**Product**
A laser-guided pallet stacker: a driverless electric truck that fetches, carries and stacks pallets, and that a person on foot can also drive.

**Who needs it**
Factories with narrow halls and few night staff. A specialist maker sells it through dealers, who must be able to service it on site.

**Work**
- Payload 1,400 kg at a 600 mm load centre; lift 2,900 mm
- At least 1.3 m/s laden travel and 0.12 m/s laden lift
- 12 pallets an hour, each with 100 m of travel and one full lift, for 5 hours on a charge
- 24 V, to suit the sites' chargers

**Must fit**
- EN 13698-1 pallets, entered at the 800 mm end: entries 100 mm high, from 72.5 to 300 mm either side of the centre line
- Rows with 100 mm between pallets
- Doorways 2,600 mm high and 1,200 mm wide, forks down
- Turning radius up to 2,200 mm
- A goods lift for 3,000 kg, truck and load together
- Navigation reflectors 2,100 to 2,400 mm above the floor
- Dry indoor concrete, up to 8 mm out of flat under the truck, slopes to 1 %

**Safety**
- ISO 3691-4 for driverless trucks
- EN 62485-3 for the traction battery

**Making and cost**
- 150 trucks a year
- Build cost up to €30,000
- The maker is a steel fabricator with an assembly hall
- Tooling for the whole truck up to €80,000
- One hoist, for 1,000 kg

The designer's answer:

**Getting under a pallet that leaves no room beside it**

The pallet rows decide the layout. A counterbalanced truck needs nothing beside the pallet, but its load hangs about 0.85 m ahead of its front wheels. With its own centre of mass 0.7 m behind them, it needs 1,400 × 0.85 / 0.7 = 1,700 kg merely to balance. The goods lift leaves 1,600 kg. Straddle legs are light, but a leg with a 100 mm roller and two 12 mm cheeks is 124 mm wide, and the rows leave 100.

So the legs go into the pallet's entries and the forks nest over them. The height adds up as 30 mm of ground clearance, a 50 mm leg, 4 mm of air and a 6 mm fork top: 90 mm in a 100 mm entry. Each fork runs from 100 to 280 mm off centre. The price is that the truck can't lift a pallet with bottom boards across the entry.

The payload puts 13.7 × 1,300 / 1,390 = 12.8 kN on the load axle. With the truck's share I count 8.7 kN per leg. At the leg's root, 714 mm from the axle, that gives 8,700 × 714 / (124 × 50² / 6) = 120 MPa. I flame-cut each leg in one piece with its mast foot, with a 70 mm radius and no weld at the root. Two rollers in a rocking bogie share each leg's load, 4.35 kN each against a rating of 720 kg.

A fork carries 6.87 kN × 0.6 m = 4.1 kN m at its heel. A plain 180 × 60 × 6 channel would reach 359 MPa, above the yield of S355. Ribs 12 mm thick inside its flanges bring the lower edge to 142 MPa. They end at 490 mm, where an evenly spread pallet still gives 126 MPa. A forged fork arm bears three times its load, and here 3 × 142 = 426 MPa would bend S355 for good. So the fork is bent from S460MC, with ribs of the same steel, and welded to a 40 mm heel plate of S460M, which yields at 440.

**Lifting 2.9 m through a 2.6 m door**

A single mast would have to guide the carriage's upper rollers at 3.3 m, so it fails the doorway. Two stages close to 1,900 mm. Two rams push the inner mast 1,450 mm, and leaf chains over its pulleys raise the carriage twice as far.

The rams see twice the payload and carriage (about 120 kg), plus the inner mast (about 175 kg): 2 × 14.9 + 1.7 = 31.5 kN. Two 40 mm rods have 25.1 cm², so they need 125 bar before friction. The pump gives 145. Its 10.5 l/min lifts the forks at 0.14 m/s. Each chain pulls 7.5 kN on a 50 kN anchor.

The load stands 804 mm from the rams and the inner mast's rollers are 305 mm apart: 13.7 × 804 / 305 / 2 = 18.1 kN a roller, near 19 with the carriage and the mast itself. I buy sealed rollers rated at 75 kN static. The track's contact pressure, up to 740 MPa by estimate, has little in hand below the 4 × 355 / √3 = 820 at which S355 keeps yielding under a roller, so its wear must be tested before release.

**One wheel that drives and steers**

Turning in 2,200 mm calls for about 62° of steering at one driven wheel. I allow ±90°, so the truck can turn about the middle of its load axle. A motor lying beyond the gear case would end 472 mm from the steering axis with its brake, and the skirt leaves 408. I stand it upright on the case, where it turns with the wheel.

At 2,750 kg gross, with 2 % rolling resistance, a 1 % slope and 0.3 m/s² of acceleration, the wheel must push 1,634 N, or 188 N m at its 115 mm radius. A 9.7 N m motor through 68/20 and 45/7 gives 9.7 × 21.9 × 0.93 = 197 N m, and 1.5 m/s at 2,750 rpm. The bevel pair is bought lapped. The spur gears are hobbed 16MnCr5, and the case is sand-cast ductile iron.

Turning the wheel on the spot takes about 0.7 × 9.6 kN × 75 mm / 4 = 126 N m. The steering gearmotor gives 40 × 6 × 0.95 = 228 N m through a ring gear. A slewing bearing carries the unit, centred in a recess that is milled after the chassis is welded.

Fixed casters beside the drive wheel would lift it out of an 8 mm dip. Mine hang on sprung arms that give 8 to 10 mm either way at their wheels and press with 0.5 to 1.8 kN each, which leaves the drive wheel at least 5 kN. Springs would let a raised load sway, so a hydraulic lock makes both casters rigid once the forks pass 300 mm. I estimate 180 kN m/rad in roll then, of which the raised load takes 64.

**Energy, cables and guarding**

At rated currents a pallet costs 67 s × 130 A for travel and 21 s × 170 A for lifting, 3.4 Ah together. Twelve an hour plus 11 A of controls make 52 A. The cost aim picks lead-acid over lithium, and the mass limit allows its 288 kg. 375 Ah, used to 80 %, last 5.8 hours. The battery lies across the body and rolls out to the left. Walls and a deck keep its gas from the contactors, and 360 cm² of slots vent it to the open mast.

The motor's phase cables hang in a loop for the steering, and the forks' sensor cable has its own groove in a pulley. The navigation laser stands on a post with its window at 2,234 to 2,304 mm, among the reflectors.

A personnel scanner guards the way ahead. The 16 N m brake gives about 3 kN at the floor, so from 1.5 m/s the laden truck brakes in 1.0 m. A 1.5 m field leaves 0.5 m, or 0.33 s, for the reaction; the delays of scanner, controllers and brake, and the scanner's tolerance, must still be added up against it. The scan plane starts 240 mm up and dips 3°, to 135 mm at 2 m, to find a person lying down. A bumper with 100 mm of travel and pressure-sensitive side edges cover what is near. By hand, a sprung tiller drives the truck and brakes it at both ends of its tilt.

**Making 150 a year**

Frame, mast and carriage are cut and bent plate and sawn channel, welded in jigs. Large covers are thermoformed ABS. Only the tiller's shells are worth injection moulds, and one pair of grip shells, turned over, makes the other grip. That leaves six of these moulds.

The casters and bogies go under the chassis first, then the drive unit as one module from below. Mast, hydraulics, controllers, battery, covers, control box and tiller follow. In service, the wheel bolts and oil plugs are reached through windows in the skirt, and a hatch opens over the junction box.

**Check**

- Payload and load centre: not shown yet. The calculated stress leaves only 3 % to spare at the forks under the threefold load, which the sheet's tolerance can use up; load test to be done, and thicker ribs if it fails. Lift: met, 2,900 mm.
- Speeds: met by calculation, 1.5 and 0.14 m/s. The travel speed holds for automatic driving, drive end first. Forks first, with raised forks or by hand the truck is held to 0.3 m/s, and past 15° of steering to 0.15. It only creeps while the pump runs.
- Pallet rate and 5 hours: travel and lifting take 88 of a pallet's 300 s, with lowering, turning and creeping still to be timed. A new battery lasts 5.8 hours by calculation, and must be replaced once it holds less than 52 × 5 / 0.8 = 325 Ah; both to be tested.
- 24 V: met by twelve 2 V cells; the sites must still name their chargers' plug and current.
- Pallet entries: met by size, with 20 mm or more at each side and 10 mm above; docking within that on an uneven floor is to be tested. Rows: met from an aisle, as only forks and legs go in; the body is too wide to follow between the rows, at 1,052 mm in a lane of 1,000. Whether any row is deeper than one pallet must be asked of the buyer.
- Doorway: met, 2,330 high and 1,052 wide.
- Turning radius: met, 1,922 mm over the bumper.
- Goods lift: 2,750 kg on an estimated own mass of 1,350; to be weighed.
- Reflectors: met for height. The raised mast and its load hide some of those behind them, so each site's layout must be checked for enough in view.
- Floor: not met, least of all under raised forks. With low forks the casters' travel can be as little as 8.1 mm at their wheels, and an 8 mm dip takes 8 × 1,453 / 1,390 = 8.4. Under raised forks they are locked, so the drive wheel's grip on an uneven floor is to be tested there, as is sway on a 1 % slope. Locked, they can lift it, and the only brake with it, as fixed ones would. The drive unit must instead be sprung by 8 mm either way, plus tyre wear, between rigid casters, with a force still to be worked out against tipping.
- ISO 3691-4: not met forks first, else to be tested. Beside the truck the scan plane stays above 200 mm, so only the edges and the speed limit guard there. A low scanner beside each mast rail must watch the flanks and the way forks first, and the battery door must stop short of the left one. Neither sees past a load, so with one on its forks the truck may drive itself forks first only where people are shut out. Still to be worked out are the scanners' height, their fields where the truck meets a row, and their wiring, as the junction box has no free socket.
- EN 62485-3: the vents allow 360 / (28 × 0.05 × 12) = 21 A of gassing current, which the chargers must not exceed; to be tested.
- 150 a year: the processes suit it; output to be proved.
- Cost and tooling: not costed, and to be priced against €30,000 and €80,000 before release. The lead-acid battery, bent forks, formed covers and shared grip shells serve them.
- Hoist: met by estimate; the chassis with its outer mast stays under 700 kg.

The weakest spot is the weld at the fork heels. I estimate 75,000 full-load lifts to a first crack, still to be tested, so the heels need a crack test when new and every year. Cracks start no later in S460 than in S355, so the computer must also count the lifts, and bar lifting at a number that a fatigue test sets. The threefold load comes within 3 % of the yield, so a pair of forks on its heel plate must bear it in a test without a lasting bend. The model below has neither the drive spring nor the added scanners yet. Both hold up its release, and so do the forks' two tests, the track's wear test and the pricing.

design.py (build123d, millimetres) builds the pieces and their assembly, and ends with product, the parts list, where each made piece names the folder of its shop programs. Its other words: bodies: what moves as one, the first standing still; joins: how the copies of a body hold; joints: a tree, each at 0 in the pose drawn; stops: copies that meet at the end of a range; loops: pins that close a linkage; couples: gears, screws, belts and cables; followers: pushed along until they touch; rolls: how it runs on the floor; springs: their two ends; cables: drawn only; order: each copy with the way it comes from, and how far; show: about six seconds of the product at work; along: threaded on before the wire is fixed; carries: the load of its use; yearly: how many are made in a year; spec: the ratings, loads, sizes and flows of such a product; drives: what moves each axis; tools: tool points with their payload; unit: two parts of one bought reducer or screw. Part 1 of 6:

FILE: design.py
"""Laser-guided pallet stacker, 1400 kg at 600 mm, 2900 mm lift, 24 V.

x runs across the truck, the drive end faces -y, the forks point to +y, and the origin lies on the floor under the steering axis.
"""

import functools
import math

from build123d import *


X, Y, Z = Vector(1, 0, 0), Vector(0, 1, 0), Vector(0, 0, 1)
SIDES = (-1, 1)
DOWEL_8, SLIP_8 = 7.97, 8.02  # reamed holes that grip a dowel, and that slip over it
EDGE_BREAK = 0.3  # cut edges that a hand meets are dressed with a flap disc before painting

# Chassis
CLEARANCE, FRAME_HALF, FRAME_TOP = 30, 418, 930
WALL_T, BAY_FRONT, BAY_REAR = 12, 223, 445  # the battery bay between two walls
WALL_FRONT, WALL_REAR = BAY_FRONT - WALL_T, BAY_REAR + WALL_T
FLOOR_T, GUSSET_T, DECK_T = 10, 10, 8
DECK_TOP = FRAME_TOP + DECK_T
DECK_SCREWS = [(x, y) for x in (-330, 0, 330) for y in (BAY_FRONT - WALL_T / 2, BAY_REAR + WALL_T / 2)]
NOSE, SKIRT_T, SKIRT_R, SKIRT_TOP = -250, 10, 140, 322
BAY_HALF, BAY_SILL = 255, 150  # the opening for the personnel scanner
FRAME_FRONT, FRAME_T = -196, 8  # the plate behind that opening
SERVICE_WAY = (55, 255, 40, 190)  # z and y of the windows behind the doors, to the wheel's bolts and the oil plugs
SHELF_Z, SHELF_T, SHELF_REAR, WEB_X, WEB_T, WEB_LOW = 285, 12, -55, 240, 10, 215
DRIVE_PLATE_Z, DRIVE_PLATE_T, DRIVE_PLATE_HALF = 376, 20, 260
DRIVE_PLATE_TOP = DRIVE_PLATE_Z + DRIVE_PLATE_T
HOSE_WAY, LEAD_WAY, POWER_WAYS = (320, 790), (-275, 870), [(-115, 892), (-160, 892)]  # x and z of the holes through the walls
GAS_VENTS, GAS_VENT_Z, GAS_VENT_W = [s * (45 + 28 * k) for s in SIDES for k in range(8)], (765, 918), 15  # 360 cm2 from the battery bay to the open mast, to EN 62485-3

# Support legs and load rollers
LEG_X, LEG_W, LEG_H, LEG_END = 190, 124, 50, 1285
FOOT_FRONT, FOOT_REAR, FOOT_R = 435, 606, 70  # each leg is one plate with its mast foot, and no weld lies at its root
LEG_TOP = CLEARANCE + LEG_H
WHEELBASE, TANDEM, LOAD_D, LOAD_W, LOAD_PIN_D, LOAD_PIN_END = 1390, 110, 78, 100, 20, 16  # the rollers stay under the legs' tops, so a fork never lies on them
BOGIE_T, BOGIE_TOP, BOGIE_GAP, BOGIE_ROCK = 10, 24, 3, 10  # each pair of rollers rocks in a bogie and shares its leg's 8.7 kN
BOGIE_INSIDE = LOAD_W + 2.2
CHEEK_T, CHEEK_FROM, CHEEK_TO, CHEEK_LOW, CHEEK_TOP, LEG_NOSE_L = 12, 1205, 1535, 16, LEG_TOP - 8, 40
LOAD_AXLES = [(s * LEG_X, WHEELBASE + k * TANDEM / 2) for s in SIDES for k in SIDES]

CASTER_X, CASTER_Y, CASTER_D, CASTER_H, CASTER_TRAIL, CASTER_HOLES = 300, -95, 125, 175, 32, (80, 105)
CASTER_ARM_T, CASTER_PIVOT, KNUCKLE, KNUCKLE_L, CASTER_LUG_T, CASTER_TRAVEL, CASTER_SWING = 15, (170, 185), 30, 79, 10, 10, 2
CASTER_SEAT = CASTER_H + CASTER_ARM_T
CASTER_SPRING_D, CASTER_SPRING_WIRE, CASTER_SPRING_L, CASTER_PRELOAD = 60, 8, SHELF_Z - CASTER_SEAT, 22  # 49 N/mm
LOCK_SCREWS, LOCK_FLANGE, LOCK_H, PLUNGER_D, PLUNGER_L = (60, 56), 10, 143, 25, 50  # locked under raised forks, they and the legs give 180 kN m/rad in roll; the load takes 64

# Mast
MAST_HALF, MAST_Y, MAST_TOP = 425, 600, 1900
RAIL_W, RAIL_H, RAIL_T, RAIL_GAP = 120, 55, 15, 4
MAST_FRONT, MAST_FOOT = MAST_Y - RAIL_W // 2, LEG_TOP
INNER_HALF = MAST_HALF - RAIL_H - RAIL_GAP
PLATE_HALF = INNER_HALF - RAIL_H - RAIL_GAP  # outside of the carriage's roller plates
INNER_FOOT, STROKE, RAISED = 85, 1450, 15  # the rams stand RAISED out, the forks twice that
RESERVE = 15  # the carriage's way to its stop when the rams are at their end
INNER_ROLLERS, CARRIAGE_ROLLERS = (130, 435), (130, 420)  # heights when lowered
ROLLER_D, ROLLER_W, ROLLER_HUB = 89.6, 36, 32  # 19 kN press the track with 660 MPa, and 740 in travel
STUB_D, STUB_SPIGOT, STUB_COLLAR, STUB_L, PAD_D, PAD_SHIM = 35, 30, 4, 41, 20, 1.5
TIE_Z, TIE_T, TIE_FRONT, TIE_REAR, HEAD_T = 1630, 25, 446, 526, 25
TIE_WEB_HALF, TIE_WEB_H, TIE_WEB_T = 416, 80, 12
HEAD_RIB_Y, HEAD_RIB_HALF, HEAD_RIB_H, HEAD_RIB_T, HEAD_GUSSET_H = 460, 323, 80, 15, 130
INNER_TIE_Z, INNER_TIE_HALF, INNER_TIE_H, INNER_TIE_T = 90, 333, 80, 12
RAM_X, RAM_Y, RAM_D, ROD_D, RAM_TOP = 365, 496, 60, 40, 1690
RAM_WAY, STEADY_T, STEADY_SCREWS, ROD_SEAT = RAM_D + 10, 8, (54, 86), 9  # a ram stands free in the tie; its steady and its rod's seat shift 3 either way
CHAIN_X, CHAIN_D = 190, 14
PULLEY_Y, PULLEY_Z, PULLEY_D, PULLEY_W, PULLEY_GAP, PULLEY_PIN_D, PULLEY_CHEEK_T = 555, 1795, 110, 50, 54, 30, 12
PULLEY_SHIM, PULLEY_PACK, PIVOT_PACK = 1, 2.5, 2  # shims beside a pulley and under the pins' circlips, chosen to suit the welded cheeks and lugs
CHAIN_R, PULLEY_BORE = (PULLEY_D + CHAIN_D) / 2, PULLEY_PIN_D + 0.1
CHAIN_GROOVE, PULLEY_RIB, LEAD_GROOVE = 24, 3.5, 6.5  # a BL534 leaf chain is 20.3 over its pins; the forks' sensor cable has a groove of its own
ANCHOR_HEAD, ANCHOR_L, LOCK_NUT_H, TAKE_UP = 45, 100, 8, (20, 40)  # thread left to shorten a chain, at the mast tie and at the carriage
WIRE_AT, LIMIT_AT, LIMIT_GAP = (-100, 490), (70, 1605), 2  # the height encoder's wire, the top limit sensor and its gap to the inner mast's tie

# Carriage and forks: x = 100 to 280, for the entries in the 800 end of an EN 13698-1 pallet, which are 100 high and run from x = 72.5 to 300
HEEL, FORK_L, FORK_W, FORK_H, FORK_T, FORK_TOP = 700, 1220, 180, 60, 6, 90
FORK_TAPER, FORK_NOSE, FORK_TIP_H, FORK_WEB_AT = 840, 1090, 36, 1050
FORK_INSIDE, FORK_RIB_T, FORK_RIB_TOP, FORK_RIB_L = FORK_W / 2 - FORK_T, 12, 18, 490  # a fork drops over its leg and its cheeks with 10 a side
CONDUIT_D, CONDUIT_X, CONDUIT_Z, CONDUIT_L = 8, 76, FORK_T + 4, 930
FACE_T, FACE_TOP, ROLLER_PLATE_T, HEEL_PLATE_T, NOSE_RIB_X, LUG_Z, LUG_T = 20, 600, 20, 40, 18, 160, 20
HEEL_BACK, HEEL_TOP, TOE_L = HEEL - HEEL_PLATE_T, 200, 28

# Drive unit
WHEEL_D, WHEEL_W, WHEEL_PCD = 230, 75, 80
AXLE_Z = WHEEL_D // 2
SPUR_M, SPUR_Z1, SPUR_Z2, SPUR_Z, SPUR_W = 2, 20, 68, 258, 24
BEVEL_M, BEVEL_Z1, BEVEL_Z2 = 3, 7, 45
PINION_X = SPUR_M * (SPUR_Z1 + SPUR_Z2) // 2
BARREL_D, BARREL_BORE, CASE_NOSE, CASE_BACK, CASE_FACE, CASE_PCD = 172, 146, 12, 42, 134, 159
PAN_LOW, PAN_FLOOR, PAN_TOP, PAN_WALL, PAN_ROOM = 236, 250, 298, 16, (74, 152)
NECK_D, LID_T = 84, 20
LID_TOP = PAN_TOP + LID_T
BEARINGS = {"32008": (40, 68, 19, 19, 14.5), "30206": (30, 62, 17.25, 16, 14), "30205": (25, 52, 16.25, 15, 13)}  # ISO 355: d, D, T, B, C
K6, M7, N7 = 0.015, 0.015, 0.03  # over size of a shaft in a bearing; under size of a bore round a ball bearing, and round a taper roller bearing
AXLE_SHOULDER, CROWN_HUB, PINION_SHOULDER = 25, (45, 96), 196
CROWN_SHIM, CUP_NIP = 1, 0.4  # the shim, 0.5 to 1.5, is chosen for 0.1 of backlash in the bevel pair; the pinion's upper cup stands proud, so that its retainer clamps it
RING_M, RING_Z, STEER_Z, RING_W = 3, 108, 18, 25
STEER_R = RING_M * (RING_Z + STEER_Z) // 2
STEER_MOTOR_AT, STEER_ENCODER_AT = 180, 220  # degrees round the steering axis
SLEW_BORE, SLEW_D, SLEW_H, SLEW_STEP, SLEW_PCD_IN, SLEW_PCD_OUT = 210, 320, 30, 5, 232, 298
SLEW_SEAT, SLEW_BAY = 2, SLEW_PCD_IN + 30  # the recess in the drive plate that centres the outer ring, and the opening in it
SLEW_Z = DRIVE_PLATE_Z + SLEW_SEAT - SLEW_H - SLEW_STEP
MOTOR_D, MOTOR_L, MOTOR_PCD, MOTOR_PILOT, MOTOR_SHAFT, BRAKE_H, BRAKE_PCD = 165, 290, 186, 70, 17, 48.4, 112
MOTOR_TOP = LID_TOP + MOTOR_L

# Covers
COVER_HALF, COVER_BACK, COVER_T, COVER_DRAFT = 420, 220, 3, 2.6
COVER_LOW, COVER_BROW, COVER_TOP = 325, 950, 1005
COVER_ROWS = [(260, -248, 136), (440, -250, 140), (610, -244, 150), (750, -231, 166), (890, -208, 188), (1070, -161, 226)]  # z, front, corner radius
COVER_EDGE = [(90, COVER_LOW, 90), (165, DECK_TOP + 4, 60)]  # y, z, radius: where the cover meets the door
COVER_SCREWS, COVER_SCREW_Y = (400, 840), 60
WINDOW_HALF, WINDOW_TOP, WINDOW_SAG = 275, 745, 30
PANEL_T, PANEL_HALF, PANEL_TOP, RIM_H, ARCH_H, PANEL_DRAFT = 3, 292, 765, 56, 34, 8
ARCH_HALF, ARCH_TOP, NICHE_HALF, NICHE_TOP, GROOVE_HALF, GROOVE_Z = 246, 712, 112, 515, 180, 622
PANEL_TRIM = [(COVER_LOW, 48), (480, 48), (600, 42), (690, 33), (720, 25), (PANEL_TOP, 25)]  # z, and the height of its walls, which end just behind the cover
PANEL_SCREWS = [(s * x, z) for s in SIDES for x, z in ((246, 716), (80, 385))]
HOOD_T, HOOD_LOW, HOOD_TOP, HOOD_REAR, HOOD_INSET, HOOD_EDGE, HOOD_CREST = 4, 944, 1032, 452, 9, 36, 50
HOOD_SCREWS = [(x, y) for x in (-300, 100, 300) for y in (250, 380)]
HATCH, HATCH_T, HATCH_WAY = (-315, 115, 225, 405), 2, (-282, 82, 237, 393)  # over the junction box, under the first four of those screws
STOP_AT, KEY_AT, TRUNK_AT, TRUNK_D = (150, 210), (235, 170), (240, 385), 15  # stop button, key switch and harness
STOPS_AT = [STOP_AT, *[(s * 350, 388) for s in SIDES]]  # one more on each side, as near the forks as the load allows, to ISO 3691-4
DOOR_T, DOOR_GAP, DOOR_REAR, DOOR_SCREWS = 2, 3, 538, (130, 520, 870)
HINGE_AT, HINGE_Z, DOOR_SWING, LATCH_AT = (-COVER_HALF - 5, 531), (170, 740), 182, (265, 770)  # the left door opens by hand
SHOULDER_T, SHOULDER_SCREWS = 3, [(392, 270), (392, 410)]
GUARD_T, GUARD_HALF, GUARD_LOW, GUARD_TOP, GUARD_SCREWS = 4, 320, 880, 1595, (-280, 0, 280)

# Bumper and personnel scanner
BUMPER_HALF, BUMPER_FRONT, BUMPER_END, BUMPER_R, BUMPER_T, BUMPER_H, BUMPER_Z = 486, -490, -105, 126, 6, 104, 86
BUMPER_TRAVEL = 100  # the laden truck stops in 71 from its creep speed of 0.3 m/s
STRIP_T, STRIP_H, STRIP_END = 5, 92, -350  # the yellow facing
EDGE_T, EDGE_NOSE, EDGE_SCREWS = 40, 60, [(y, s * 36) for y in (-275, -130) for s in SIDES]  # on the flanks it is a pressure-sensitive edge that gives 30
BUFFER_Y, BUFFER_L, BUFFER_T, BUFFER_H, BUFFER_ROD, BUFFER_EYE, BLOCK_L = -128, 262, 6, 60, 42, 22, 80
BLOCK_Y = BUFFER_Y - BUFFER_L / 2 + BUFFER_T + BLOCK_L / 2
SCANNER_W, SCANNER_L, SCANNER_LOW, SCANNER_H, SCANNER_TOP, SCANNER_BRACKET_T = 180, 165, 155, 190, 358, 4
SCANNER_SCREWS = [(s * 60, z) for s in SIDES for z in (195, 295)]
SCANNER_DIP = 3  # its plane is under 200 from 0.8 m ahead and 135 high at 2 m, so it finds a person who lies on the floor

# Tiller
TILLER_Y, TURRET_D, TURRET_TOP, PIVOT_Z, PIVOT_D = 100, 84, 1046, 1124, 16
TURRET_PCD, SPINDLE_D, SPINDLE_FLANGE, SPINDLE_TAIL, TURN_RANGE, TURN_STOP_R, TILT_RANGE = 100, 25, 12, 44, 80, 34, 80
YOKE_Z, YOKE_W, YOKE_T, YOKE_SCREWS = TURRET_TOP + 2 + SPINDLE_FLANGE, 91, 8, [(a * 20, b * 14) for a in SIDES for b in SIDES]
ARM_W, ARM_T, ARM_BACK, ARM_FRONT, ARM_L = 102, 4, 36, 54, 282
CAM_Z, CAM_T, CAM_POSTS = 1048, 8, [(s * x, y) for s in SIDES for x, y in ((72, 4), (48, -52))]  # a heart cam turns the tiller straight as it rises
TAIL_Y, TAIL_DROP, TAIL_D, TAIL_L = 62, 60, 20, 50  # the cam's roller, behind and under the pivot
TILT_EYE_R, TILT_EYE_ANGLE = 24, 190  # the tilt switch, from the pivot: it sees a hole, and brakes, at both ends of the tilt
STRUT_LOW, STRUT_HIGH, STRUT_PIN_D = (-25, -30), (-15, 210), 10  # y and z of the gas spring's pins from the pivot
HEAD_AT, HEAD_LEAN, HEAD_WALL, HEAD_PLATE_Y, HEAD_PLATE_T = (85, 1385), 27, 3, 17, 8
HEAD_ROWS = [(-25, 62, 63, 14), (40, 78, 56, 34), (110, 88, 49, 40), (190, 78, 44, 36), (235, 60, 41, 28), (268, 52, 39, 24)]  # along, half width, half depth, radius
SEAM, POST_FLOOR = 0.1, 4
SHUT_OFF, ROOT_R = 3, HEAD_WALL / 2  # the lean of a shell's open ends, where its mould shuts, and the radius at the root of a post
GRIP_T, GRIP_ROOT, GRIP_SPAN, THROTTLE_AT = 34, 24, 260, 246
GRIP_SCREWS, SHELL_SCREWS = [(42, 95), (42, 190)], {-1: (75, 195), 1: (105, 160)}
KEYPAD_AT, KEYPAD_SIZE = 214, (56, 26, 21)  # lift, lower and horn

# Control box and navigation laser
BOX_T, BOX_FRONT, BOX_REAR, BOX_BACK, BOX_R, BOX_LOW, BOX_TOP, BOX_LID_T = 3, 140, 670, 442, 100, 1540, 1860, 5
BOX_FLOOR_T = 5
BOX_HALF, BOX_FLOOR = MAST_HALF + BOX_T, BOX_LOW + 3 + BOX_FLOOR_T
BOX_SCREWS = [(MAST_Y + s * 32, z) for s in SIDES for z in (1580, 1810)]
LID_BAR, LID_BAR_PITCH = (180, 25, 8), 130
LAMP_X, LAMP_Z, DISPLAY_Z, DISPLAY_SIZE, VENT_Y, VENT_Z = 182, 1755, 1697, (164, 44), 350, (1644, 1697, 1750)
POST_Y, POST_D, POST_WALL, POST_TOP, POST_PLATE_T, POST_PCD, POST_PORT_Z = 310, 76.1, 3.2, 2095, 8, 120, 1995
LASER_BACK, LEVEL_H, LASER_H, LASER_FEET = 40, 15, 212, [(-48, -26), (48, -26), (0, 50)]
AERIALS, SOUNDER_AT = [(s * 168, 400) for s in SIDES], (-335, 250)

# Electrics: x and y (or z) of the middle, length, width, height
PLATE_X, PLATE_Z, PLATE_SIZE = -68, 665, (590, 390, 8)
MODULES = {"Traction inverter": (-250, 760, 200, 150, 72), "Pump controller": (-20, 760, 180, 140, 65), "Steering controller": (-270, 570, 150, 110, 45),
           "Main contactor": (160, 700, 80, 70, 75), "Fuse holder": (140, 805, 130, 44, 38), "Steering fuse": (-125, 620, 90, 40, 36),
           "Second contactor": (160, 610, 80, 70, 75), "Drive monitor": (10, 525, 270, 90, 45)}
BOX_MODULES = {"Vehicle computer": (-240, 340, 240, 150, 70), "Safety controller": (300, 270, 140, 100, 110), "Radio": (30, 380, 130, 76, 36), "Converter": (-230, 205, 160, 90, 48)}
JUNCTION, SPLITTER = (-145, 340, 270, 110, 40), (0, 622, 170, 60, 34)
BOARD_AT, BOARD_SIZE, BOARD_CORNER, BOARD_RISE = (40, 255), (130, 90, 1.6), 3, 10
PUMP_X, PUMP_Z, PUMP_SCREWS = 325, 480, (-41, 41)
TEE_AT, ENCODER_AT = (0, 215), (WIRE_AT[0], 420)
PLUG_AT, PLUG_SIZE, PLUG_MATED = (-228, 805), (108, 70, 33), 183  # two SB350 housings
SKIRT_WAY, SHELF_WAY, LUG_WAY, MAST_WAY, SCANNER_WAY = (-80, 160), (384, -80), (110, 612), (150, 1690), 215  # holes for the sensors' cables
BATTERY_SIZE, CELL_PITCH = (790, 212, 627), 65  # DIN 43535 tray, twelve 3 PzS 375 cells
TRACK_SIZE, TRACK_Y, TRACK_SCREWS = (780, 40, 30), 80, (-350, 0, 350)  # the battery rolls out to the left


# Ways of drawing and placing

def place(x, y, z, up=Z, along=X):
    """The place whose z runs along up and whose x runs along along."""
    return Plane((x, y, z), x_dir=along, z_dir=up).location


def across(y, x=0, z=0):
    """A plate across the truck: its x and y are the truck's x and z, and it is thick from y toward the drive end."""
    return place(x, y, z, -Y)


def lengthwise(x, y=0, z=0):
    """A plate along the truck: its x and y are the truck's y and z, and it is thick from x toward +x."""
    return place(x, y, z, X, Y)


def polar(r, angle, centre=(0, 0)):
    return centre[0] + r * math.cos(math.radians(angle)), centre[1] + r * math.sin(math.radians(angle))


def circle_of(pcd, count, first=0):
    return [polar(pcd / 2, first + 360 * k / count) for k in range(count)]


def corners_of(length, width, centre=(0, 0)):
    return [(centre[0] + a * length / 2, centre[1] + b * width / 2) for a in SIDES for b in SIDES]


def both_sides(half):
    """A whole outline from its right half, which runs upward."""
    return [*half, *[(-p[0], *p[1:]) for p in reversed(half)]]


def outline(*points):
    """A face within corners (x, y) or (x, y, radius)."""
    spots, bits = [Vector(p[0], p[1]) for p in points], []
    for k, p in enumerate(points):
        here = spots[k]
        if len(p) < 3 or not p[2]:
            bits.append([here])
            continue
        back, on = (spots[k - 1] - here).normalized(), (spots[(k + 1) % len(spots)] - here).normalized()
        half = math.acos(back.dot(on)) / 2
        reach = p[2] / math.tan(half)
        bits.append([here + back * reach, here + (back + on).normalized() * (p[2] / math.sin(half) - p[2]), here + on * reach])
    edges = []
    for bit, following in zip(bits, bits[1:] + bits[:1]):
        if len(bit) == 3:
            edges.append(Edge.make_three_point_arc(*bit))
        if (following[0] - bit[-1]).length > 1e-6:
            edges.append(Edge.make_line(bit[-1], following[0]))
    face = Face(Wire(edges))
    return face if face.normal_at().Z > 0 else -face


def grown(points, by):
    """The corners of an outline that runs counter-clockwise, moved outward."""
    spots, out = [Vector(p[0], p[1]) for p in points], []
    for k, p in enumerate(points):
        a, b = (spots[k] - spots[k - 1]).normalized().cross(Z), (spots[(k + 1) % len(spots)] - spots[k]).normalized().cross(Z)
        spot = spots[k] + (a + b) * (by / (1 + a.dot(b)))
        out.append((spot.X, spot.Y, p[2] + math.copysign(by, a.cross(b).Z) if len(p) > 2 else 0))
    return out


def rectangle(x0, x1, y0, y1, r=0):
    return outline((x0, y0, r), (x1, y0, r), (x1, y1, r), (x0, y1, r))


def two_circles(d0, d1, apart):
    """The belt round two circles, at the origin and along x."""
    lean = math.degrees(math.acos((d0 - d1) / 2 / apart))
    a, b = [polar(d0 / 2, t) for t in (lean, 180, -lean)], [polar(d1 / 2, t, (apart, 0)) for t in (-lean, 0, lean)]
    return Face(Wire([Edge.make_three_point_arc(*a), Edge.make_line(a[2], b[0]), Edge.make_three_point_arc(*b), Edge.make_line(b[2], a[0])]))


def folded(corners, t, r):
    """The section of a bent sheet on Plane.XZ: the corners of its underside, with the metal to their left and inside radius r."""
    spots = [Vector(*p) for p in corners]
    lefts = [Z.cross(b - a).normalized() for a, b in zip(spots, spots[1:])]
    under, over = [corners[0]], [tuple(spots[0] + lefts[0] * t)[:2]]
    for spot, a, b in zip(spots[1:], lefts, lefts[1:]):
        up = a.cross(b).Z > 0
        under.append((spot.X, spot.Y, r + t * up))
        over.append((*tuple(spot + (a + b) * (t / (1 + a.dot(b))))[:2], r + t * (not up)))
    return Plane.XZ * outline(*under, corners[-1], tuple(spots[-1] + lefts[-1] * t)[:2], *reversed(over))


def channel(width, depth):
    """The corners of a U that stands on z = 0."""
    return [(-width / 2, depth), (-width / 2, 0), (width / 2, 0), (width / 2, depth)]


def half_section(*points):
    """What is turned about z: corners (diameter, z) or (diameter, z, chamfer)."""
    spots, out = [Vector(p[0] / 2, p[1]) for p in points], []
    for k, p in enumerate(points):
        ways = [(spots[i % len(spots)] - spots[k]).normalized() * p[2] for i in (k - 1, k + 1)] if len(p) > 2 else [Vector()]
        out += [tuple(spots[k] + way)[:2] for way in ways]
    return Plane.XZ * outline(*out)


def teeth(module, count, backlash=0.16):
    """An involute spur gear of 20 degrees with a tooth on +x."""
    pitch = module * count / 2
    base, root, tip = pitch * math.cos(math.radians(20)), pitch - 1.25 * module, pitch + module
    involute = lambda r: math.degrees(math.tan(a := math.acos(min(base / r, 1))) - a)
    half = lambda r: math.degrees((math.pi * module - backlash) / 4 / pitch) + involute(pitch) - involute(r)
    start, edges = max(base, root), []
    flank = [start + (tip - start) * f for f in (0, 0.4, 1)]
    for k in range(count):
        at = lambda r, side, k=k: polar(r, 360 * k / count + side * half(r))
        edges += [Edge.make_three_point_arc(*[at(r, -1) for r in flank]), Edge.make_three_point_arc(at(tip, -1), at(tip, 0), at(tip, 1)),
                  Edge.make_three_point_arc(*[at(r, 1) for r in flank[::-1]]),
                  Edge.make_three_point_arc(at(root, 1), at(root, 0, k + 0.5), at(root, -1, k + 1))]
        if start > root:
            edges += [Edge.make_line(at(root, side), at(start, side)) for side in SIDES]
    return Face(Wire(edges))


def face_at(x=0, y=0, z=0, out=Z, along=X):
    """A face of the piece in hand, to drill or build on."""
    return Plane((x, y, z), x_dir=along, z_dir=out)


def block(x0, x1, y0, y1, z0, z1, r=0, mode=Mode.ADD):
    extrude(Pos(0, 0, z0) * rectangle(x0, x1, y0, y1, r), z1 - z0, dir=Z, mode=mode)


def boss(d, z0, z1, points=((0, 0),), on=Plane.XY, mode=Mode.ADD):
    with Locations(*[on.location * Pos(x, y, (z0 + z1) / 2) for x, y in points]):
        Cylinder(d / 2, abs(z1 - z0), mode=mode)


def drill(d, points=((0, 0),), on=Plane.XY, depth=None):
    """Holes into a face; through the whole piece if they have no depth."""
    boss(d, *((-depth, 0) if depth else (-2000, 2000)), points, on, Mode.SUBTRACT)


PITCH = {3: 0.5, 4: 0.7, 5: 0.8, 6: 1, 8: 1.25, 10: 1.5, 12: 1.75, 16: 2}


def tap(d, points, on, depth):
    """Blind threads, drilled three pitches deeper."""
    drill(d, points, on, depth)
    drill(d - PITCH[d], points, on, depth + 3 * PITCH[d])


def countersink(d, points, on):
    """Through holes for ISO 10642 screws of thread d."""
    with Locations(*[on.location * Pos(x, y) for x, y in points]):
        CounterSinkHole(0.55 * d, 1.13 * d, counter_sink_angle=90)


def slot(x0, y0, x1, y1, width):
    """A face with round ends about two points."""
    return Pos(x0, y0) * Rot(0, 0, math.degrees(math.atan2(y1 - y0, x1 - x0))) * two_circles(width, width, math.hypot(x1 - x0, y1 - y0))


def arc_slot(r, first, last, width):
    """A face with round ends along an arc about the origin."""
    side = lambda way: Edge.make_three_point_arc(*[polar(r + way * width / 2, a) for a in (first, (first + last) / 2, last)])
    end = lambda a, way: Edge.make_three_point_arc(polar(r - width / 2, a), polar(width / 2, a + way * 90, polar(r, a)), polar(r + width / 2, a))
    return Face(Wire([side(1), end(last, 1), side(-1), end(first, -1)]))


def cut_through(face):
    extrude(face, 2000, both=True, mode=Mode.SUBTRACT)


def keep_within(face):
    extrude(face, 2000, both=True, mode=Mode.INTERSECT)


def break_edges(plate, t):
    """Chamfers the cut edges on both faces of a plate of thickness t, flat or bent."""
    through = lambda edge: edge.geom_type == GeomType.LINE and abs(edge.length - t) < 1e-3
    chamfer([edge for edge in plate.edges() if not through(edge)], EDGE_BREAK)


# Covers

def cover_side(y):
    """Half the width of the front cover, which has draft toward the drive end."""
    return COVER_HALF - (COVER_BACK - y) * math.tan(math.radians(COVER_DRAFT))


def cover_plan(z, front, r, back, inset=0):
    return Pos(0, 0, z) * outline(*both_sides([(cover_side(front + inset) - inset, front + inset, r - inset), (cover_side(back) - inset, back)]))


@functools.cache
def cover_body(inset, back):
    """The front cover's smooth body, or the room inside it."""
    with BuildPart() as body:
        loft([cover_plan(*row, back, inset) for row in COVER_ROWS])
    return body.part


def cover_trim():
    """The front cover as seen from the side, in y and z."""
    return [(NOSE - 20, COVER_LOW), *COVER_EDGE, (COVER_BACK, COVER_EDGE[1][1]), (COVER_BACK, COVER_TOP), (110, COVER_TOP, 200), (-70, COVER_BROW, 100), (NOSE - 20, COVER_BROW)]


def cover_seat(side, z, inset=0):
    """Where a screw bears on the cover's side."""
    out = Vector(side * math.cos(math.radians(COVER_DRAFT)), -math.sin(math.radians(COVER_DRAFT)))
    return Plane(Vector(side * cover_side(COVER_SCREW_Y), COVER_SCREW_Y, z) - out * inset, x_dir=Z, z_dir=out)


def cover_window(low):
    """The opening for the front panel, in x and z; its top edge hangs in a shallow arc."""
    return outline((-WINDOW_HALF, low), (WINDOW_HALF, low), (WINDOW_HALF, WINDOW_TOP, 11), (0, WINDOW_TOP - WINDOW_SAG, 2000), (-WINDOW_HALF, WINDOW_TOP, 11))


def make_front_cover():
    with BuildPart() as cover:
        add(cover_body(0, COVER_BACK + 20))
        add(cover_body(COVER_T, COVER_BACK + 40), mode=Mode.SUBTRACT)
        keep_within(Plane.YZ * outline(*cover_trim()))
        cut_through(Plane.XZ * cover_window(COVER_LOW - 30))
        for side in SIDES:
            for z in COVER_SCREWS:
                drill(7, on=cover_seat(side, z, -1), depth=10)
    return cover.part


@functools.cache
def panel_body(skin):
    """The front panel's tool, or with skin its outside: a sunk field, an arch in it, a niche and a groove in the arch."""
    low, grow = COVER_LOW - 40, skin * math.tan(math.radians(45 - PANEL_DRAFT / 2))
    arch = both_sides([(NICHE_HALF, NICHE_TOP, 16), (NICHE_HALF, low), (ARCH_HALF, low), (ARCH_HALF, ARCH_TOP - 55, 40), (ARCH_HALF - 95, ARCH_TOP, 90)])
    with BuildPart() as body:
        block(-PANEL_HALF - 50, PANEL_HALF + 50, low, PANEL_TOP + 50, -20, RIM_H + skin)
        field = rectangle(grow - WINDOW_HALF - 6, WINDOW_HALF + 6 - grow, low - 40, WINDOW_TOP + 8 - grow, 26 - grow)
        extrude(Pos(0, 0, RIM_H + skin) * field, RIM_H, dir=-Z, taper=PANEL_DRAFT, mode=Mode.SUBTRACT)
        extrude(Pos(0, 0, skin) * outline(*grown(arch, grow)), ARCH_H, dir=Z, taper=PANEL_DRAFT)
        extrude(Pos(0, 0, ARCH_H + skin) * slot(-GROOVE_HALF, GROOVE_Z, GROOVE_HALF, GROOVE_Z, 34 - 2 * grow), 14, dir=-Z, taper=PANEL_DRAFT, mode=Mode.SUBTRACT)
        block(-PANEL_HALF - 40, PANEL_HALF + 40, low + 20, PANEL_TOP + 40, -20, 100, mode=Mode.INTERSECT)
        inner = lambda z: [e for e in body.edges() if abs(e.center().Z - z - skin) < 1e-4 and abs(e.center().X) < PANEL_HALF and low + 21 < e.center().Y < PANEL_TOP]
        fillet(inner(RIM_H) + inner(ARCH_H), 5 + skin)
        fillet(inner(0) + inner(ARCH_H - 14), 7 - skin)
    return body.part


def make_front_panel():
    with BuildPart() as panel:
        add(panel_body(PANEL_T))
        keep_within(rectangle(-PANEL_HALF, PANEL_HALF, COVER_LOW, PANEL_TOP))
        add(panel_body(0), mode=Mode.SUBTRACT)
        for side in SIDES:
            extrude(Plane.YZ.offset(side * (ARCH_HALF + 12)) * outline(*PANEL_TRIM, (PANEL_TOP, 100), (COVER_LOW, 100)), 60, dir=side * X, mode=Mode.SUBTRACT)
        block(-PANEL_HALF, PANEL_HALF, ARCH_TOP + 12, PANEL_TOP, PANEL_TRIM[-1][1], 100, mode=Mode.SUBTRACT)
        drill(7, PANEL_SCREWS)
    return panel.part


@functools.cache
def hood_body(inset):
    """The top cover's body, or the room inside it: a drafted plan under a crown that falls to the drive end."""
    front, r, base = -184, 186, HOOD_LOW - 40
    crown = grown([(front - 60, base - 20), (HOOD_REAR + 20, base - 20), (HOOD_REAR + 20, HOOD_TOP), (HOOD_CREST - 85, HOOD_TOP, 500), (front - 60, HOOD_TOP - 66)], -inset)
    half = lambda y: cover_side(y) - HOOD_INSET - inset
    with BuildPart() as body:
        plan = outline(*both_sides([(half(front + inset), front + inset, r - inset), (half(HOOD_REAR - inset) - 6, HOOD_REAR - inset, 60 - inset)]))
        extrude(Pos(0, 0, base) * plan, 160, dir=Z, taper=3)
        keep_within(Plane.YZ * outline(*crown))
        top = [f for f in body.faces() if f.normal_at().Z > 0.7]
        rim = [e for f in top for e in f.edges() if sum(e in g.edges() for g in top) == 1]
        fillet(rim, HOOD_EDGE - inset)
    return body.part


def turret_way():
    """The top cover's opening for the turret, and behind it for the cam's roller."""
    return Pos(0, TILLER_Y) * outline(*both_sides([(45, -45, 44), (45, 22, 15), (86, 46, 10), (76, 84, 40), (30, 109, 80)]))


def make_top_cover():
    with BuildPart() as cover:
        add(hood_body(0))
        add(hood_body(HOOD_T), mode=Mode.SUBTRACT)
        split(bisect_by=Plane.XY.offset(HOOD_LOW))
        cut_through(turret_way())
        cut_through(rectangle(*HATCH_WAY, 15))
        drill(18, [(x, TILLER_Y + y) for x, y in CAM_POSTS])
        drill(22.3, [*STOPS_AT, KEY_AT])  # IEC 60947-5-1 panel holes
        drill(25.3, [TRUNK_AT])
        drill(7, HOOD_SCREWS)
    return cover.part


def make_tiller_plinth():
    """The step at the tiller's foot: it closes the gap under the cam, and keeps inside its edge."""
    with BuildPart() as plinth:
        extrude(outline(*both_sides([(61, -66, 18), (99, -2, 10), (87, 18, 6)])), CAM_Z - HOOD_TOP - 1)
        cut_through(slot(0, 0, 0, 60, TURRET_D + 6))
        drill(16, CAM_POSTS)
    return plinth.part


def make_hatch(dressed=True):
    with BuildPart() as hatch:
        block(*HATCH, 0, HATCH_T, 15)
        if dressed:
            break_edges(hatch, HATCH_T)
        drill(7, HOOD_SCREWS[:4])
    return hatch.part


def door_outline(rear):
    (y0, z0, r0), (y1, z1, r1) = COVER_EDGE
    top, low = z1 - DOOR_GAP - 1, z0 - DOOR_GAP
    return outline((12, CLEARANCE + 5, 10), (rear, CLEARANCE + 5, 10), (rear, top, 3), (y1 + DOOR_GAP, top, r1 - DOOR_GAP), (y0 + DOOR_GAP, low, r0), (12, low))


def make_door(dressed=True):
    with BuildPart() as door:
        extrude(door_outline(DOOR_REAR), DOOR_T)
        if dressed:
            break_edges(door, DOOR_T)
        drill(7, [(y, z) for y in (BAY_FRONT - WALL_T / 2, BAY_REAR + WALL_T / 2) for z in DOOR_SCREWS])
    return door.part


def make_battery_door(dressed=True):
    with BuildPart() as door:
        extrude(door_outline(HINGE_AT[1] - 9), DOOR_T)
        if dressed:
            break_edges(door, DOOR_T)
        drill(22.3, [LATCH_AT])
    return door.part


SHOULDER_BEND = ([(-45, 0), (0, 0), (0, COVER_TOP - DECK_TOP)], SHOULDER_T, 3)


def make_shoulder(side, dressed):
    """The yellow band over a door; its flange lies on the deck."""
    with BuildPart() as band:
        extrude(Pos(0, COVER_BACK + 2) * folded(*SHOULDER_BEND), DOOR_REAR - COVER_BACK - 2, dir=Y)
        block(-50, 10, WALL_REAR, DOOR_REAR + 1, -1, 8, mode=Mode.SUBTRACT)  # room for the ram
        if dressed:
            break_edges(band, SHOULDER_BEND[1])
        drill(6.6, [(x - COVER_HALF, y) for x, y in SHOULDER_SCREWS])
        if side < 0:
            mirror(about=Plane.YZ, mode=Mode.REPLACE)
    return band.part


def make_left_shoulder(dressed=True):
    return make_shoulder(-1, dressed)


def make_right_shoulder(dressed=True):
    return make_shoulder(1, dressed)


SKIRT_BEND = (channel(2 * FRAME_HALF, WALL_FRONT - NOSE), SKIRT_T, SKIRT_R - SKIRT_T)
BUFFER_SCREWS = corners_of(76, 32, (68, 0))


def make_skirt(dressed=True):
    """Its x runs across the truck, y up and z from the nose back."""
    with BuildPart() as skirt:
        extrude(Pos(0, CLEARANCE) * folded(*SKIRT_BEND), SKIRT_TOP - CLEARANCE, dir=Y)
        cut_through(rectangle(-BAY_HALF, BAY_HALF, BAY_SILL, SKIRT_TOP + 40, 20))
        cut_through(Plane.YZ * Pos(0, -NOSE) * rectangle(*SERVICE_WAY, 25))
        if dressed:
            break_edges(skirt, SKIRT_T)
        drill(8, [(BUMPER_Z + z, BUFFER_Y - NOSE + y) for y, z in BUFFER_SCREWS], Plane.YZ)
        drill(16, [(SKIRT_WAY[1], SKIRT_WAY[0] - NOSE)], Plane.YZ)
    return skirt.part


BUMPER_BEND = (channel(2 * BUMPER_HALF, BUMPER_END - BUMPER_FRONT), BUMPER_T, BUMPER_R - BUMPER_T)


def make_bumper_carrier(dressed=True):
    with BuildPart() as carrier:
        extrude(Pos(0, -BUMPER_H / 2) * folded(*BUMPER_BEND), BUMPER_H, dir=Y)
        if dressed:
            break_edges(carrier, BUMPER_T)
        drill(5, [(z, y - BUMPER_FRONT) for y, z in EDGE_SCREWS], Plane.YZ)
    return carrier.part


STRIP_BEND = (channel(2 * (BUMPER_HALF + STRIP_T), STRIP_END - BUMPER_FRONT + STRIP_T), STRIP_T, BUMPER_R)


def make_bumper_strip():
    with BuildPart() as strip:
        extrude(Pos(0, -STRIP_H / 2) * folded(*STRIP_BEND), STRIP_H, dir=Y)
    return strip.part


# Control box

BOX_BEND = (channel(2 * BOX_HALF, BOX_REAR - BOX_FRONT), BOX_T, BOX_R - BOX_T)
DISPLAY_SCREWS = [(s * (DISPLAY_SIZE[0] / 2 - 7), 0) for s in SIDES]
LID_BARS = [place(s * (MAST_HALF - LID_BAR[1] / 2), 342, BOX_TOP - BOX_LID_T - LID_BAR[2], Z, Y)
            for s in SIDES] + [place(0, BOX_FRONT + BOX_T + LID_BAR[1] / 2, BOX_TOP - BOX_LID_T - LID_BAR[2])]
LID_SCREWS = [tuple((bar * Pos(s * LID_BAR_PITCH / 2, 0)).position)[:2] for bar in LID_BARS for s in SIDES]


def make_box_shell(dressed=True):
    """Wrapped round the mast's head. Its x runs across the truck, y up and z from its front back."""
    with BuildPart() as shell:
        extrude(Pos(0, BOX_LOW) * folded(*BOX_BEND), BOX_TOP - BOX_LID_T - BOX_LOW, dir=Y)
        for z in VENT_Z:
            cut_through(Plane.YZ * slot(z, VENT_Y - BOX_FRONT - 40, z, VENT_Y - BOX_FRONT + 40, 10))
        if dressed:
            break_edges(shell, BOX_T)
        drill(22.3, [(s * LAMP_X, z) for s in SIDES for z in (LAMP_Z, DISPLAY_Z)])  # IEC 60947-5-1 panel holes
        cut_through(Pos(0, DISPLAY_Z) * rectangle(-66, 66, -17, 17, 3))
        drill(4.5, [(x, DISPLAY_Z) for x, _ in DISPLAY_SCREWS])
        drill(9, [(z, y - BOX_FRONT) for y, z in BOX_SCREWS], Plane.YZ)
    return shell.part


def make_box_lid(dressed=True):
    with BuildPart() as lid:
        extrude(outline(*both_sides([(BOX_HALF, BOX_FRONT, BOX_R), (BOX_HALF, BOX_BACK, 2)])), BOX_LID_T)
        if dressed:
            break_edges(lid, BOX_LID_T)
        drill(6.6, LID_SCREWS)
        drill(9, [(x, POST_Y + y) for x, y in circle_of(POST_PCD, 4, 45)])
        drill(40, [(0, POST_Y)])
        drill(12.5, AERIALS)
        drill(22.3, [SOUNDER_AT])
    return lid.part


def make_post():
    with BuildPart() as post:
        boss(POST_D, 0, POST_TOP - BOX_TOP - POST_PLATE_T)
        drill(POST_D - 2 * POST_WALL)
        drill(16, [(0, POST_PORT_Z - BOX_TOP - POST_PLATE_T)], face_at(-POST_D / 2, out=-X, along=-Y), 10)
    return post.part


def make_post_foot():
    with BuildPart() as foot:
        boss(POST_PCD + 30, 0, POST_PLATE_T)
        drill(9, circle_of(POST_PCD, 4, 45))
        drill(40)
    return foot.part


LASER_SCREWS = [(x, LASER_BACK + y) for x, y in LASER_FEET]


def make_post_cap():
    with BuildPart() as cap:
        block(-72, 72, -50, LASER_BACK + 72, 0, POST_PLATE_T, 20)
        drill(6.6, LASER_SCREWS)
    return cap.part


def make_navigation_laser():
    with BuildPart() as laser:
        block(-62, 62, -62, 66, 0, 92, 22)
        revolve(half_section((0, 92), (120, 92), (120, 112), (106, 116), (116, 186), (124, 188), (124, LASER_H, 12), (0, LASER_H)))
        boss(18, 60, 78, [(30, 30)], face_at(out=-X, along=-Y))  # M12 socket
        boss(6, 0, 14, LASER_FEET, mode=Mode.SUBTRACT)
    return laser.part


def make_personnel_scanner():
    """Its back is on y = 0, and it looks toward -y."""
    half, mirror_y = SCANNER_W / 2, 86 - SCANNER_L
    with BuildPart() as scanner:
        plan = outline((half, 0), (-half, 0), (-half, -SCANNER_L, 86), (half, -SCANNER_L, 86))
        extrude(plan, 45)
        extrude(Pos(0, 0, 125) * plan, SCANNER_H - 125)
        block(-half, half, -52, 0, 45, 125)
        revolve(Pos(0, mirror_y) * half_section((0, 45), (108, 45), (150, 125), (0, 125)), Axis((0, mirror_y, 0), Z))
        for side in SIDES:
            drill(6, [(-side * 40, z) for z in (40, 140)], face_at(side * half, out=side * X, along=side * Y), 12)
    return scanner.part


SCANNER_BEND = (channel(SCANNER_W + 2 * SCANNER_BRACKET_T, 110), SCANNER_BRACKET_T, 4)
SCANNER_BACK = 14  # from the plate that carries the bracket
SCANNER = Pos(0, FRAME_FRONT - SCANNER_BACK - 40, SCANNER_LOW + 40) * Rot(SCANNER_DIP, 0, 0) * Pos(0, 40, -40)  # dipped about its lower screws
SCANNER_EARS = [(SCANNER * Pos(0, -40, z)).position for z in (40, 140)]


def make_scanner_bracket():
    """Its x runs across the truck, y up and z toward the drive end."""
    with BuildPart() as bracket:
        extrude(Pos(0, SCANNER_LOW) * folded(*SCANNER_BEND), SCANNER_TOP - SCANNER_LOW, dir=Y)
        keep_within(Plane.YZ * outline((SCANNER_LOW, -1), (SKIRT_TOP, -1), (SKIRT_TOP, 12), (SCANNER_TOP, 12), (SCANNER_TOP, 110), (SCANNER_LOW + 135, 110), (SCANNER_LOW + 115, 74),
                                       (SCANNER_LOW, 74)))
        drill(6.6, SCANNER_SCREWS)
        drill(6.6, [(ear.Z, FRAME_FRONT - ear.Y) for ear in SCANNER_EARS], Plane.YZ)
        drill(12, [(0, SCANNER_WAY)])
    return bracket.part


def make_scanner_roof():
    """It stays 110 behind the bumper's face."""
    half, front = SCANNER_W / 2 + 10, -SCANNER_L - 24
    with BuildPart() as roof:
        extrude(outline((half, -12), (-half, -12), (-half, front, 95), (half, front, 95)), 6)
    return roof.part


# Tiller head: x across, z along the head, y toward the mast

HEAD = Pos(0, *HEAD_AT) * Rot(HEAD_LEAN, 0, 0)
ARM = place(0, TILLER_Y, PIVOT_Z, -Y)  # x across, y along the arm, z toward the drive end


def head_ends(side):
    """The planes of a head shell's two open ends, facing inward."""
    return [Plane((0, 0, z), z_dir=(inward * Z).rotate(Axis.X, inward * side * SHUT_OFF)) for (z, *_), inward in ((HEAD_ROWS[0], 1), (HEAD_ROWS[-1], -1))]


@functools.cache
def head_body(wall, side):
    """The head's half toward the drive end (-1) or the mast (1), or with wall the room inside it; its sides and open ends have draft from the seam."""
    with BuildPart() as body:
        loft([Pos(0, 0, z) * outline(*both_sides([(x - wall, side * SEAM), (x - wall - y / 40, side * (y - wall), r - wall)])) for z, x, y, r in HEAD_ROWS])
        for end in head_ends(side):
            split(bisect_by=end)
    return body.part


def peg(d, z0, z1, points, on, mode=Mode.ADD):
    """A boss or hole of diameter d at z0 that widens by its draft toward z1."""
    with Locations(*[on.location * Pos(x, y, z0) for x, y in points]):
        Cone(d / 2, d / 2 + (z1 - z0) / 60, z1 - z0, align=(Align.CENTER, Align.CENTER, Align.MIN), mode=mode)


def round_roots(part):
    """Rounds the closed edges where the posts that were added last meet a wall."""
    fillet([edge for edge in part.edges(Select.NEW) if edge.is_closed], ROOT_R)


def head_notches(side):
    """What is cut from a head shell's rim for the grips and the throttle."""
    with BuildPart() as notches:
        extrude(Plane.YZ * outline((-side, 31), (side * (GRIP_T / 2 + 0.5), 32, 3), (side * (GRIP_T / 2 + 0.5), 222, 3), (-side, 223)), 150, both=True)
        boss(12, -150, 150, [(0, THROTTLE_AT)], Plane.YZ)
    return notches.part


def head_seats(side):
    """Where a shell's posts stand on the head plate."""
    return [(0, z) for z in SHELL_SCREWS[side]], face_at(y=HEAD_PLATE_Y + HEAD_PLATE_T * (side > 0), out=side * Y, along=-side * X)


def head_posts(side):
    with BuildPart() as outside:
        block(-20, 20, *sorted((side * 30, side * 120)), 0, 240)
        add(head_body(HEAD_WALL / 2, side), mode=Mode.SUBTRACT)
    with BuildPart() as posts:
        peg(15, 0, 80, *head_seats(side))
        add(outside.part, mode=Mode.SUBTRACT)
    return posts.part


def keypad_outline(play=0.0):
    a, b = KEYPAD_SIZE[0] / 2 + play, KEYPAD_SIZE[1] / 2 + play
    return rectangle(-a, a, -b, b, 5 + play)


def make_head_shell(side):
    screws, seat = head_seats(side)
    with BuildPart() as shell:
        add(head_body(0, side))
        add(head_body(HEAD_WALL, side), mode=Mode.SUBTRACT)
        add(head_notches(side), mode=Mode.SUBTRACT)
        if side > 0:
            extrude(Plane.XZ.offset(-30) * Pos(0, KEYPAD_AT) * keypad_outline(0.3), 20, dir=Y, taper=-1, mode=Mode.SUBTRACT)
        add(head_posts(side))
        round_roots(shell)
        peg(10, POST_FLOOR, 90, screws, seat, Mode.SUBTRACT)
        boss(5.5, -1, POST_FLOOR + 1, screws, seat, Mode.SUBTRACT)
    return shell.part


def make_front_head_shell():
    return make_head_shell(-1)


def make_rear_head_shell():
    return make_head_shell(1)


def grip_body(wall):
    """Half of a loop grip, in the head's x and z, or with wall the room inside it."""
    rim = [(GRIP_ROOT - 20, 36), (105, 36, 80), (GRIP_SPAN - 28, 82, 60), (GRIP_SPAN + 8, 140, 40), (215, 196, 90), (125, 220, 90), (GRIP_ROOT - 20, 220)]
    loop = [(108, 112, 20), (213, 112, 20), (234, 138, 17), (196, 165, 50), (108, 191, 20)]
    with BuildPart() as body:
        extrude(outline(*grown(rim, -wall)), GRIP_T / 2 - wall, dir=Z, taper=1)
        extrude(outline(*grown(loop, wall)), GRIP_T, dir=Z, taper=-1, mode=Mode.SUBTRACT)
        fillet([e for e in body.faces().sort_by(Axis.Z)[-1].edges() if e.center().X > GRIP_ROOT], 11 - wall)
        split(bisect_by=Plane((GRIP_ROOT, 0, 0), z_dir=X.rotate(Axis.Y, SHUT_OFF)))
    return body.part

def make_grip_shell(side):
    """The two hands of the shell make one grip; the other grip is the same pair turned over."""
    with BuildPart() as shell:
        add(grip_body(0))
        add(grip_body(HEAD_WALL), mode=Mode.SUBTRACT)
        peg(12.6, 0, GRIP_T / 2 - 1, GRIP_SCREWS, Plane.XY)
        round_roots(shell)
        peg(6.4, 0, GRIP_T / 2, [(x, -z) for x, z in GRIP_SCREWS], face_at(z=GRIP_T / 2, out=-Z), Mode.SUBTRACT)
        if side < 0:
            mirror(about=Plane.XY, mode=Mode.REPLACE)
    return shell.part


def make_left_grip_shell():
    return make_grip_shell(-1)


def make_right_grip_shell():
    return make_grip_shell(1)


CAP_LOW, CAP_RIM, CAP_TOP, SWITCH_TOP, CAP_SCREWS = 215, 273, 312, 284, [(s * 20, 0) for s in SIDES]


def cap_body(wall):
    with BuildPart() as body:
        extrude(Pos(0, 0, CAP_LOW) * rectangle(wall - 49, 49 - wall, wall - 63, 37 - wall, 23 - wall), CAP_TOP - CAP_LOW - wall, dir=Z, taper=1)
        fillet(body.faces().sort_by(Axis.Z)[-1].edges(), 18 - wall)
    return body.part


def cap_notch():
    """Under the rim only the lip toward the drive end is left."""
    return Plane.YZ * outline((-50, CAP_LOW - 1), (100, CAP_LOW - 1), (100, CAP_RIM), (-46, CAP_RIM, 6))


def make_belly_cap():
    with BuildPart() as cap:
        add(cap_body(0))
        add(cap_body(HEAD_WALL), mode=Mode.SUBTRACT)
        cut_through(cap_notch())
        peg(13, SWITCH_TOP, CAP_TOP - 1, CAP_SCREWS, Plane.XY)
        round_roots(cap)
        peg(8, SWITCH_TOP + POST_FLOOR, CAP_TOP + 1, CAP_SCREWS, Plane.XY, Mode.SUBTRACT)
        drill(4.5, CAP_SCREWS)
    return cap.part


WING_X, WING_H, THROTTLE_RANGE, BELLY_TRAVEL = 66, 40, 30, 4
THROTTLE_END = WING_X + WING_H - HEAD_WALL
THROTTLE_ENDS = [face_at(s * THROTTLE_END, 0, THROTTLE_AT, s * X, Y) for s in SIDES]


def wing_body(wall):
    with BuildPart() as body:
        extrude(two_circles(43 - 2 * wall, 17 - 2 * wall, 34), WING_H - wall, dir=Z, taper=1)
        fillet(body.faces().sort_by(Axis.Z)[-1].edges(), 5 - wall)
    return body.part


def make_throttle_wing():
    """A butterfly on the throttle's flatted shaft, along z."""
    with BuildPart() as wing:
        add(wing_body(0))
        add(wing_body(HEAD_WALL), mode=Mode.SUBTRACT)
        peg(15, WING_H - 15, WING_H - 1, [(0, 0)], Plane.XY)
        seat = Face(Wire([Edge.make_three_point_arc((-4.2, -3.1), (5.2, 0), (-4.2, 3.1)), Edge.make_line((-4.2, 3.1), (-4.2, -3.1))]))
        extrude(Pos(0, 0, WING_H - 15) * seat, 15 - HEAD_WALL, dir=Z, taper=0.6, mode=Mode.SUBTRACT)
        drill(4.5)
    return wing.part


ARM_BEND = ([(x, z - ARM_BACK) for x, z in channel(ARM_W, ARM_BACK + ARM_FRONT)], ARM_T, 4)
STRUT_R, STRUT_ANGLE = math.hypot(*STRUT_LOW), math.degrees(math.atan2(-STRUT_LOW[0], STRUT_LOW[1]))
STRUT_TIGHT, STRUT_SLIP = STRUT_PIN_D - 0.03, STRUT_PIN_D + 0.02  # reamed holes for the gas spring's pins


def make_tiller_arm(dressed=True):
    """A channel, open toward the drive end; the arc slots in its sides are the stops of its tilt."""
    with BuildPart() as arm:
        extrude(Pos(0, -60) * folded(*ARM_BEND), ARM_L + 60, dir=Y)
        keep_within(Plane.YZ * outline((-28, -ARM_BACK - 1), (ARM_L, -ARM_BACK - 1), (ARM_L, 0), (ARM_L - 28, ARM_FRONT), (-ARM_FRONT, ARM_FRONT, ARM_FRONT), (-ARM_FRONT, -14), (-28, -22)))
        if dressed:
            break_edges(arm, ARM_T)
        drill(PIVOT_D, on=Plane.YZ)
        drill(12, [polar(TILT_EYE_R, TILT_EYE_ANGLE - tilt) for tilt in (0, TILT_RANGE)], Plane.YZ.offset(ARM_T + 1 - ARM_W / 2), ARM_T + 2)
        drill(STRUT_SLIP, [(STRUT_HIGH[1], -STRUT_HIGH[0])], Plane.YZ)
        cut_through(Plane.YZ * arc_slot(STRUT_R, STRUT_ANGLE - TILT_RANGE + 0.4, STRUT_ANGLE - 0.4, STRUT_PIN_D + 0.6))
    return arm.part


def make_arm_cover():
    with BuildPart() as cover:
        block(ARM_T - ARM_W / 2, ARM_W / 2 - ARM_T, 62, ARM_L - 30, 0, 3)
    return cover.part


def make_roller_lug():
    """On the arm's back; the cam's roller hangs from its end on z = 0."""
    with BuildPart() as lug:
        block(-15, 15, ARM_BACK - TAIL_Y, 14, 0, 70)
        tap(10, [(0, 0)], face_at(out=-Z), 18)
    return lug.part


def make_cam_roller():
    return make_sleeve(12.2, TAIL_D, TAIL_L - 0.5)


def make_centring_cam():
    """The gas spring presses the roller on its edge and down into its notch. The tiller must be 28 degrees down to turn 80, so its grips stay clear of the control box."""
    flank, notch = [(60, -66, 20), (104, -2, 10), (58, 74, 60)], TAIL_Y - TAIL_D / 2 - 1
    with BuildPart() as cam:
        extrude(outline(*flank, (0, notch, 6), *both_sides(flank)[len(flank):]), CAM_T)
        drill(TURRET_D + 4)
        drill(9, CAM_POSTS)
    return cam.part


# Forks: x across, y from the heel, z down from the top

FORK_BEND = (channel(FORK_W, FORK_H), FORK_T, 8)


def make_fork(dressed=True):
    with BuildPart() as fork:
        extrude(folded(*FORK_BEND), FORK_L, dir=Y)
        keep_within(Plane.YZ * outline((0, -1), (FORK_L, -1), (FORK_L, FORK_T), (FORK_NOSE, FORK_T), (FORK_NOSE, FORK_TIP_H), (FORK_TAPER, FORK_H), (0, FORK_H)))
        flat = FORK_W / 2 - FORK_T - 10
        keep_within(outline(*both_sides([(FORK_W, -1), (FORK_W, FORK_NOSE), (flat, FORK_NOSE), (40, FORK_L, 30)])))
        if dressed:
            break_edges(fork, FORK_T)
    return fork.part


def make_rail(length):
    with BuildPart() as rail:
        block(-RAIL_W / 2, RAIL_W / 2, 0, RAIL_H, 0, length)
        block(RAIL_T - RAIL_W / 2, RAIL_W / 2 - RAIL_T, RAIL_T, RAIL_H, 0, length, mode=Mode.SUBTRACT)
        chamfer(rail.edges().filter_by(Plane.XY), EDGE_BREAK)  # the sawn ends
    return rail.part
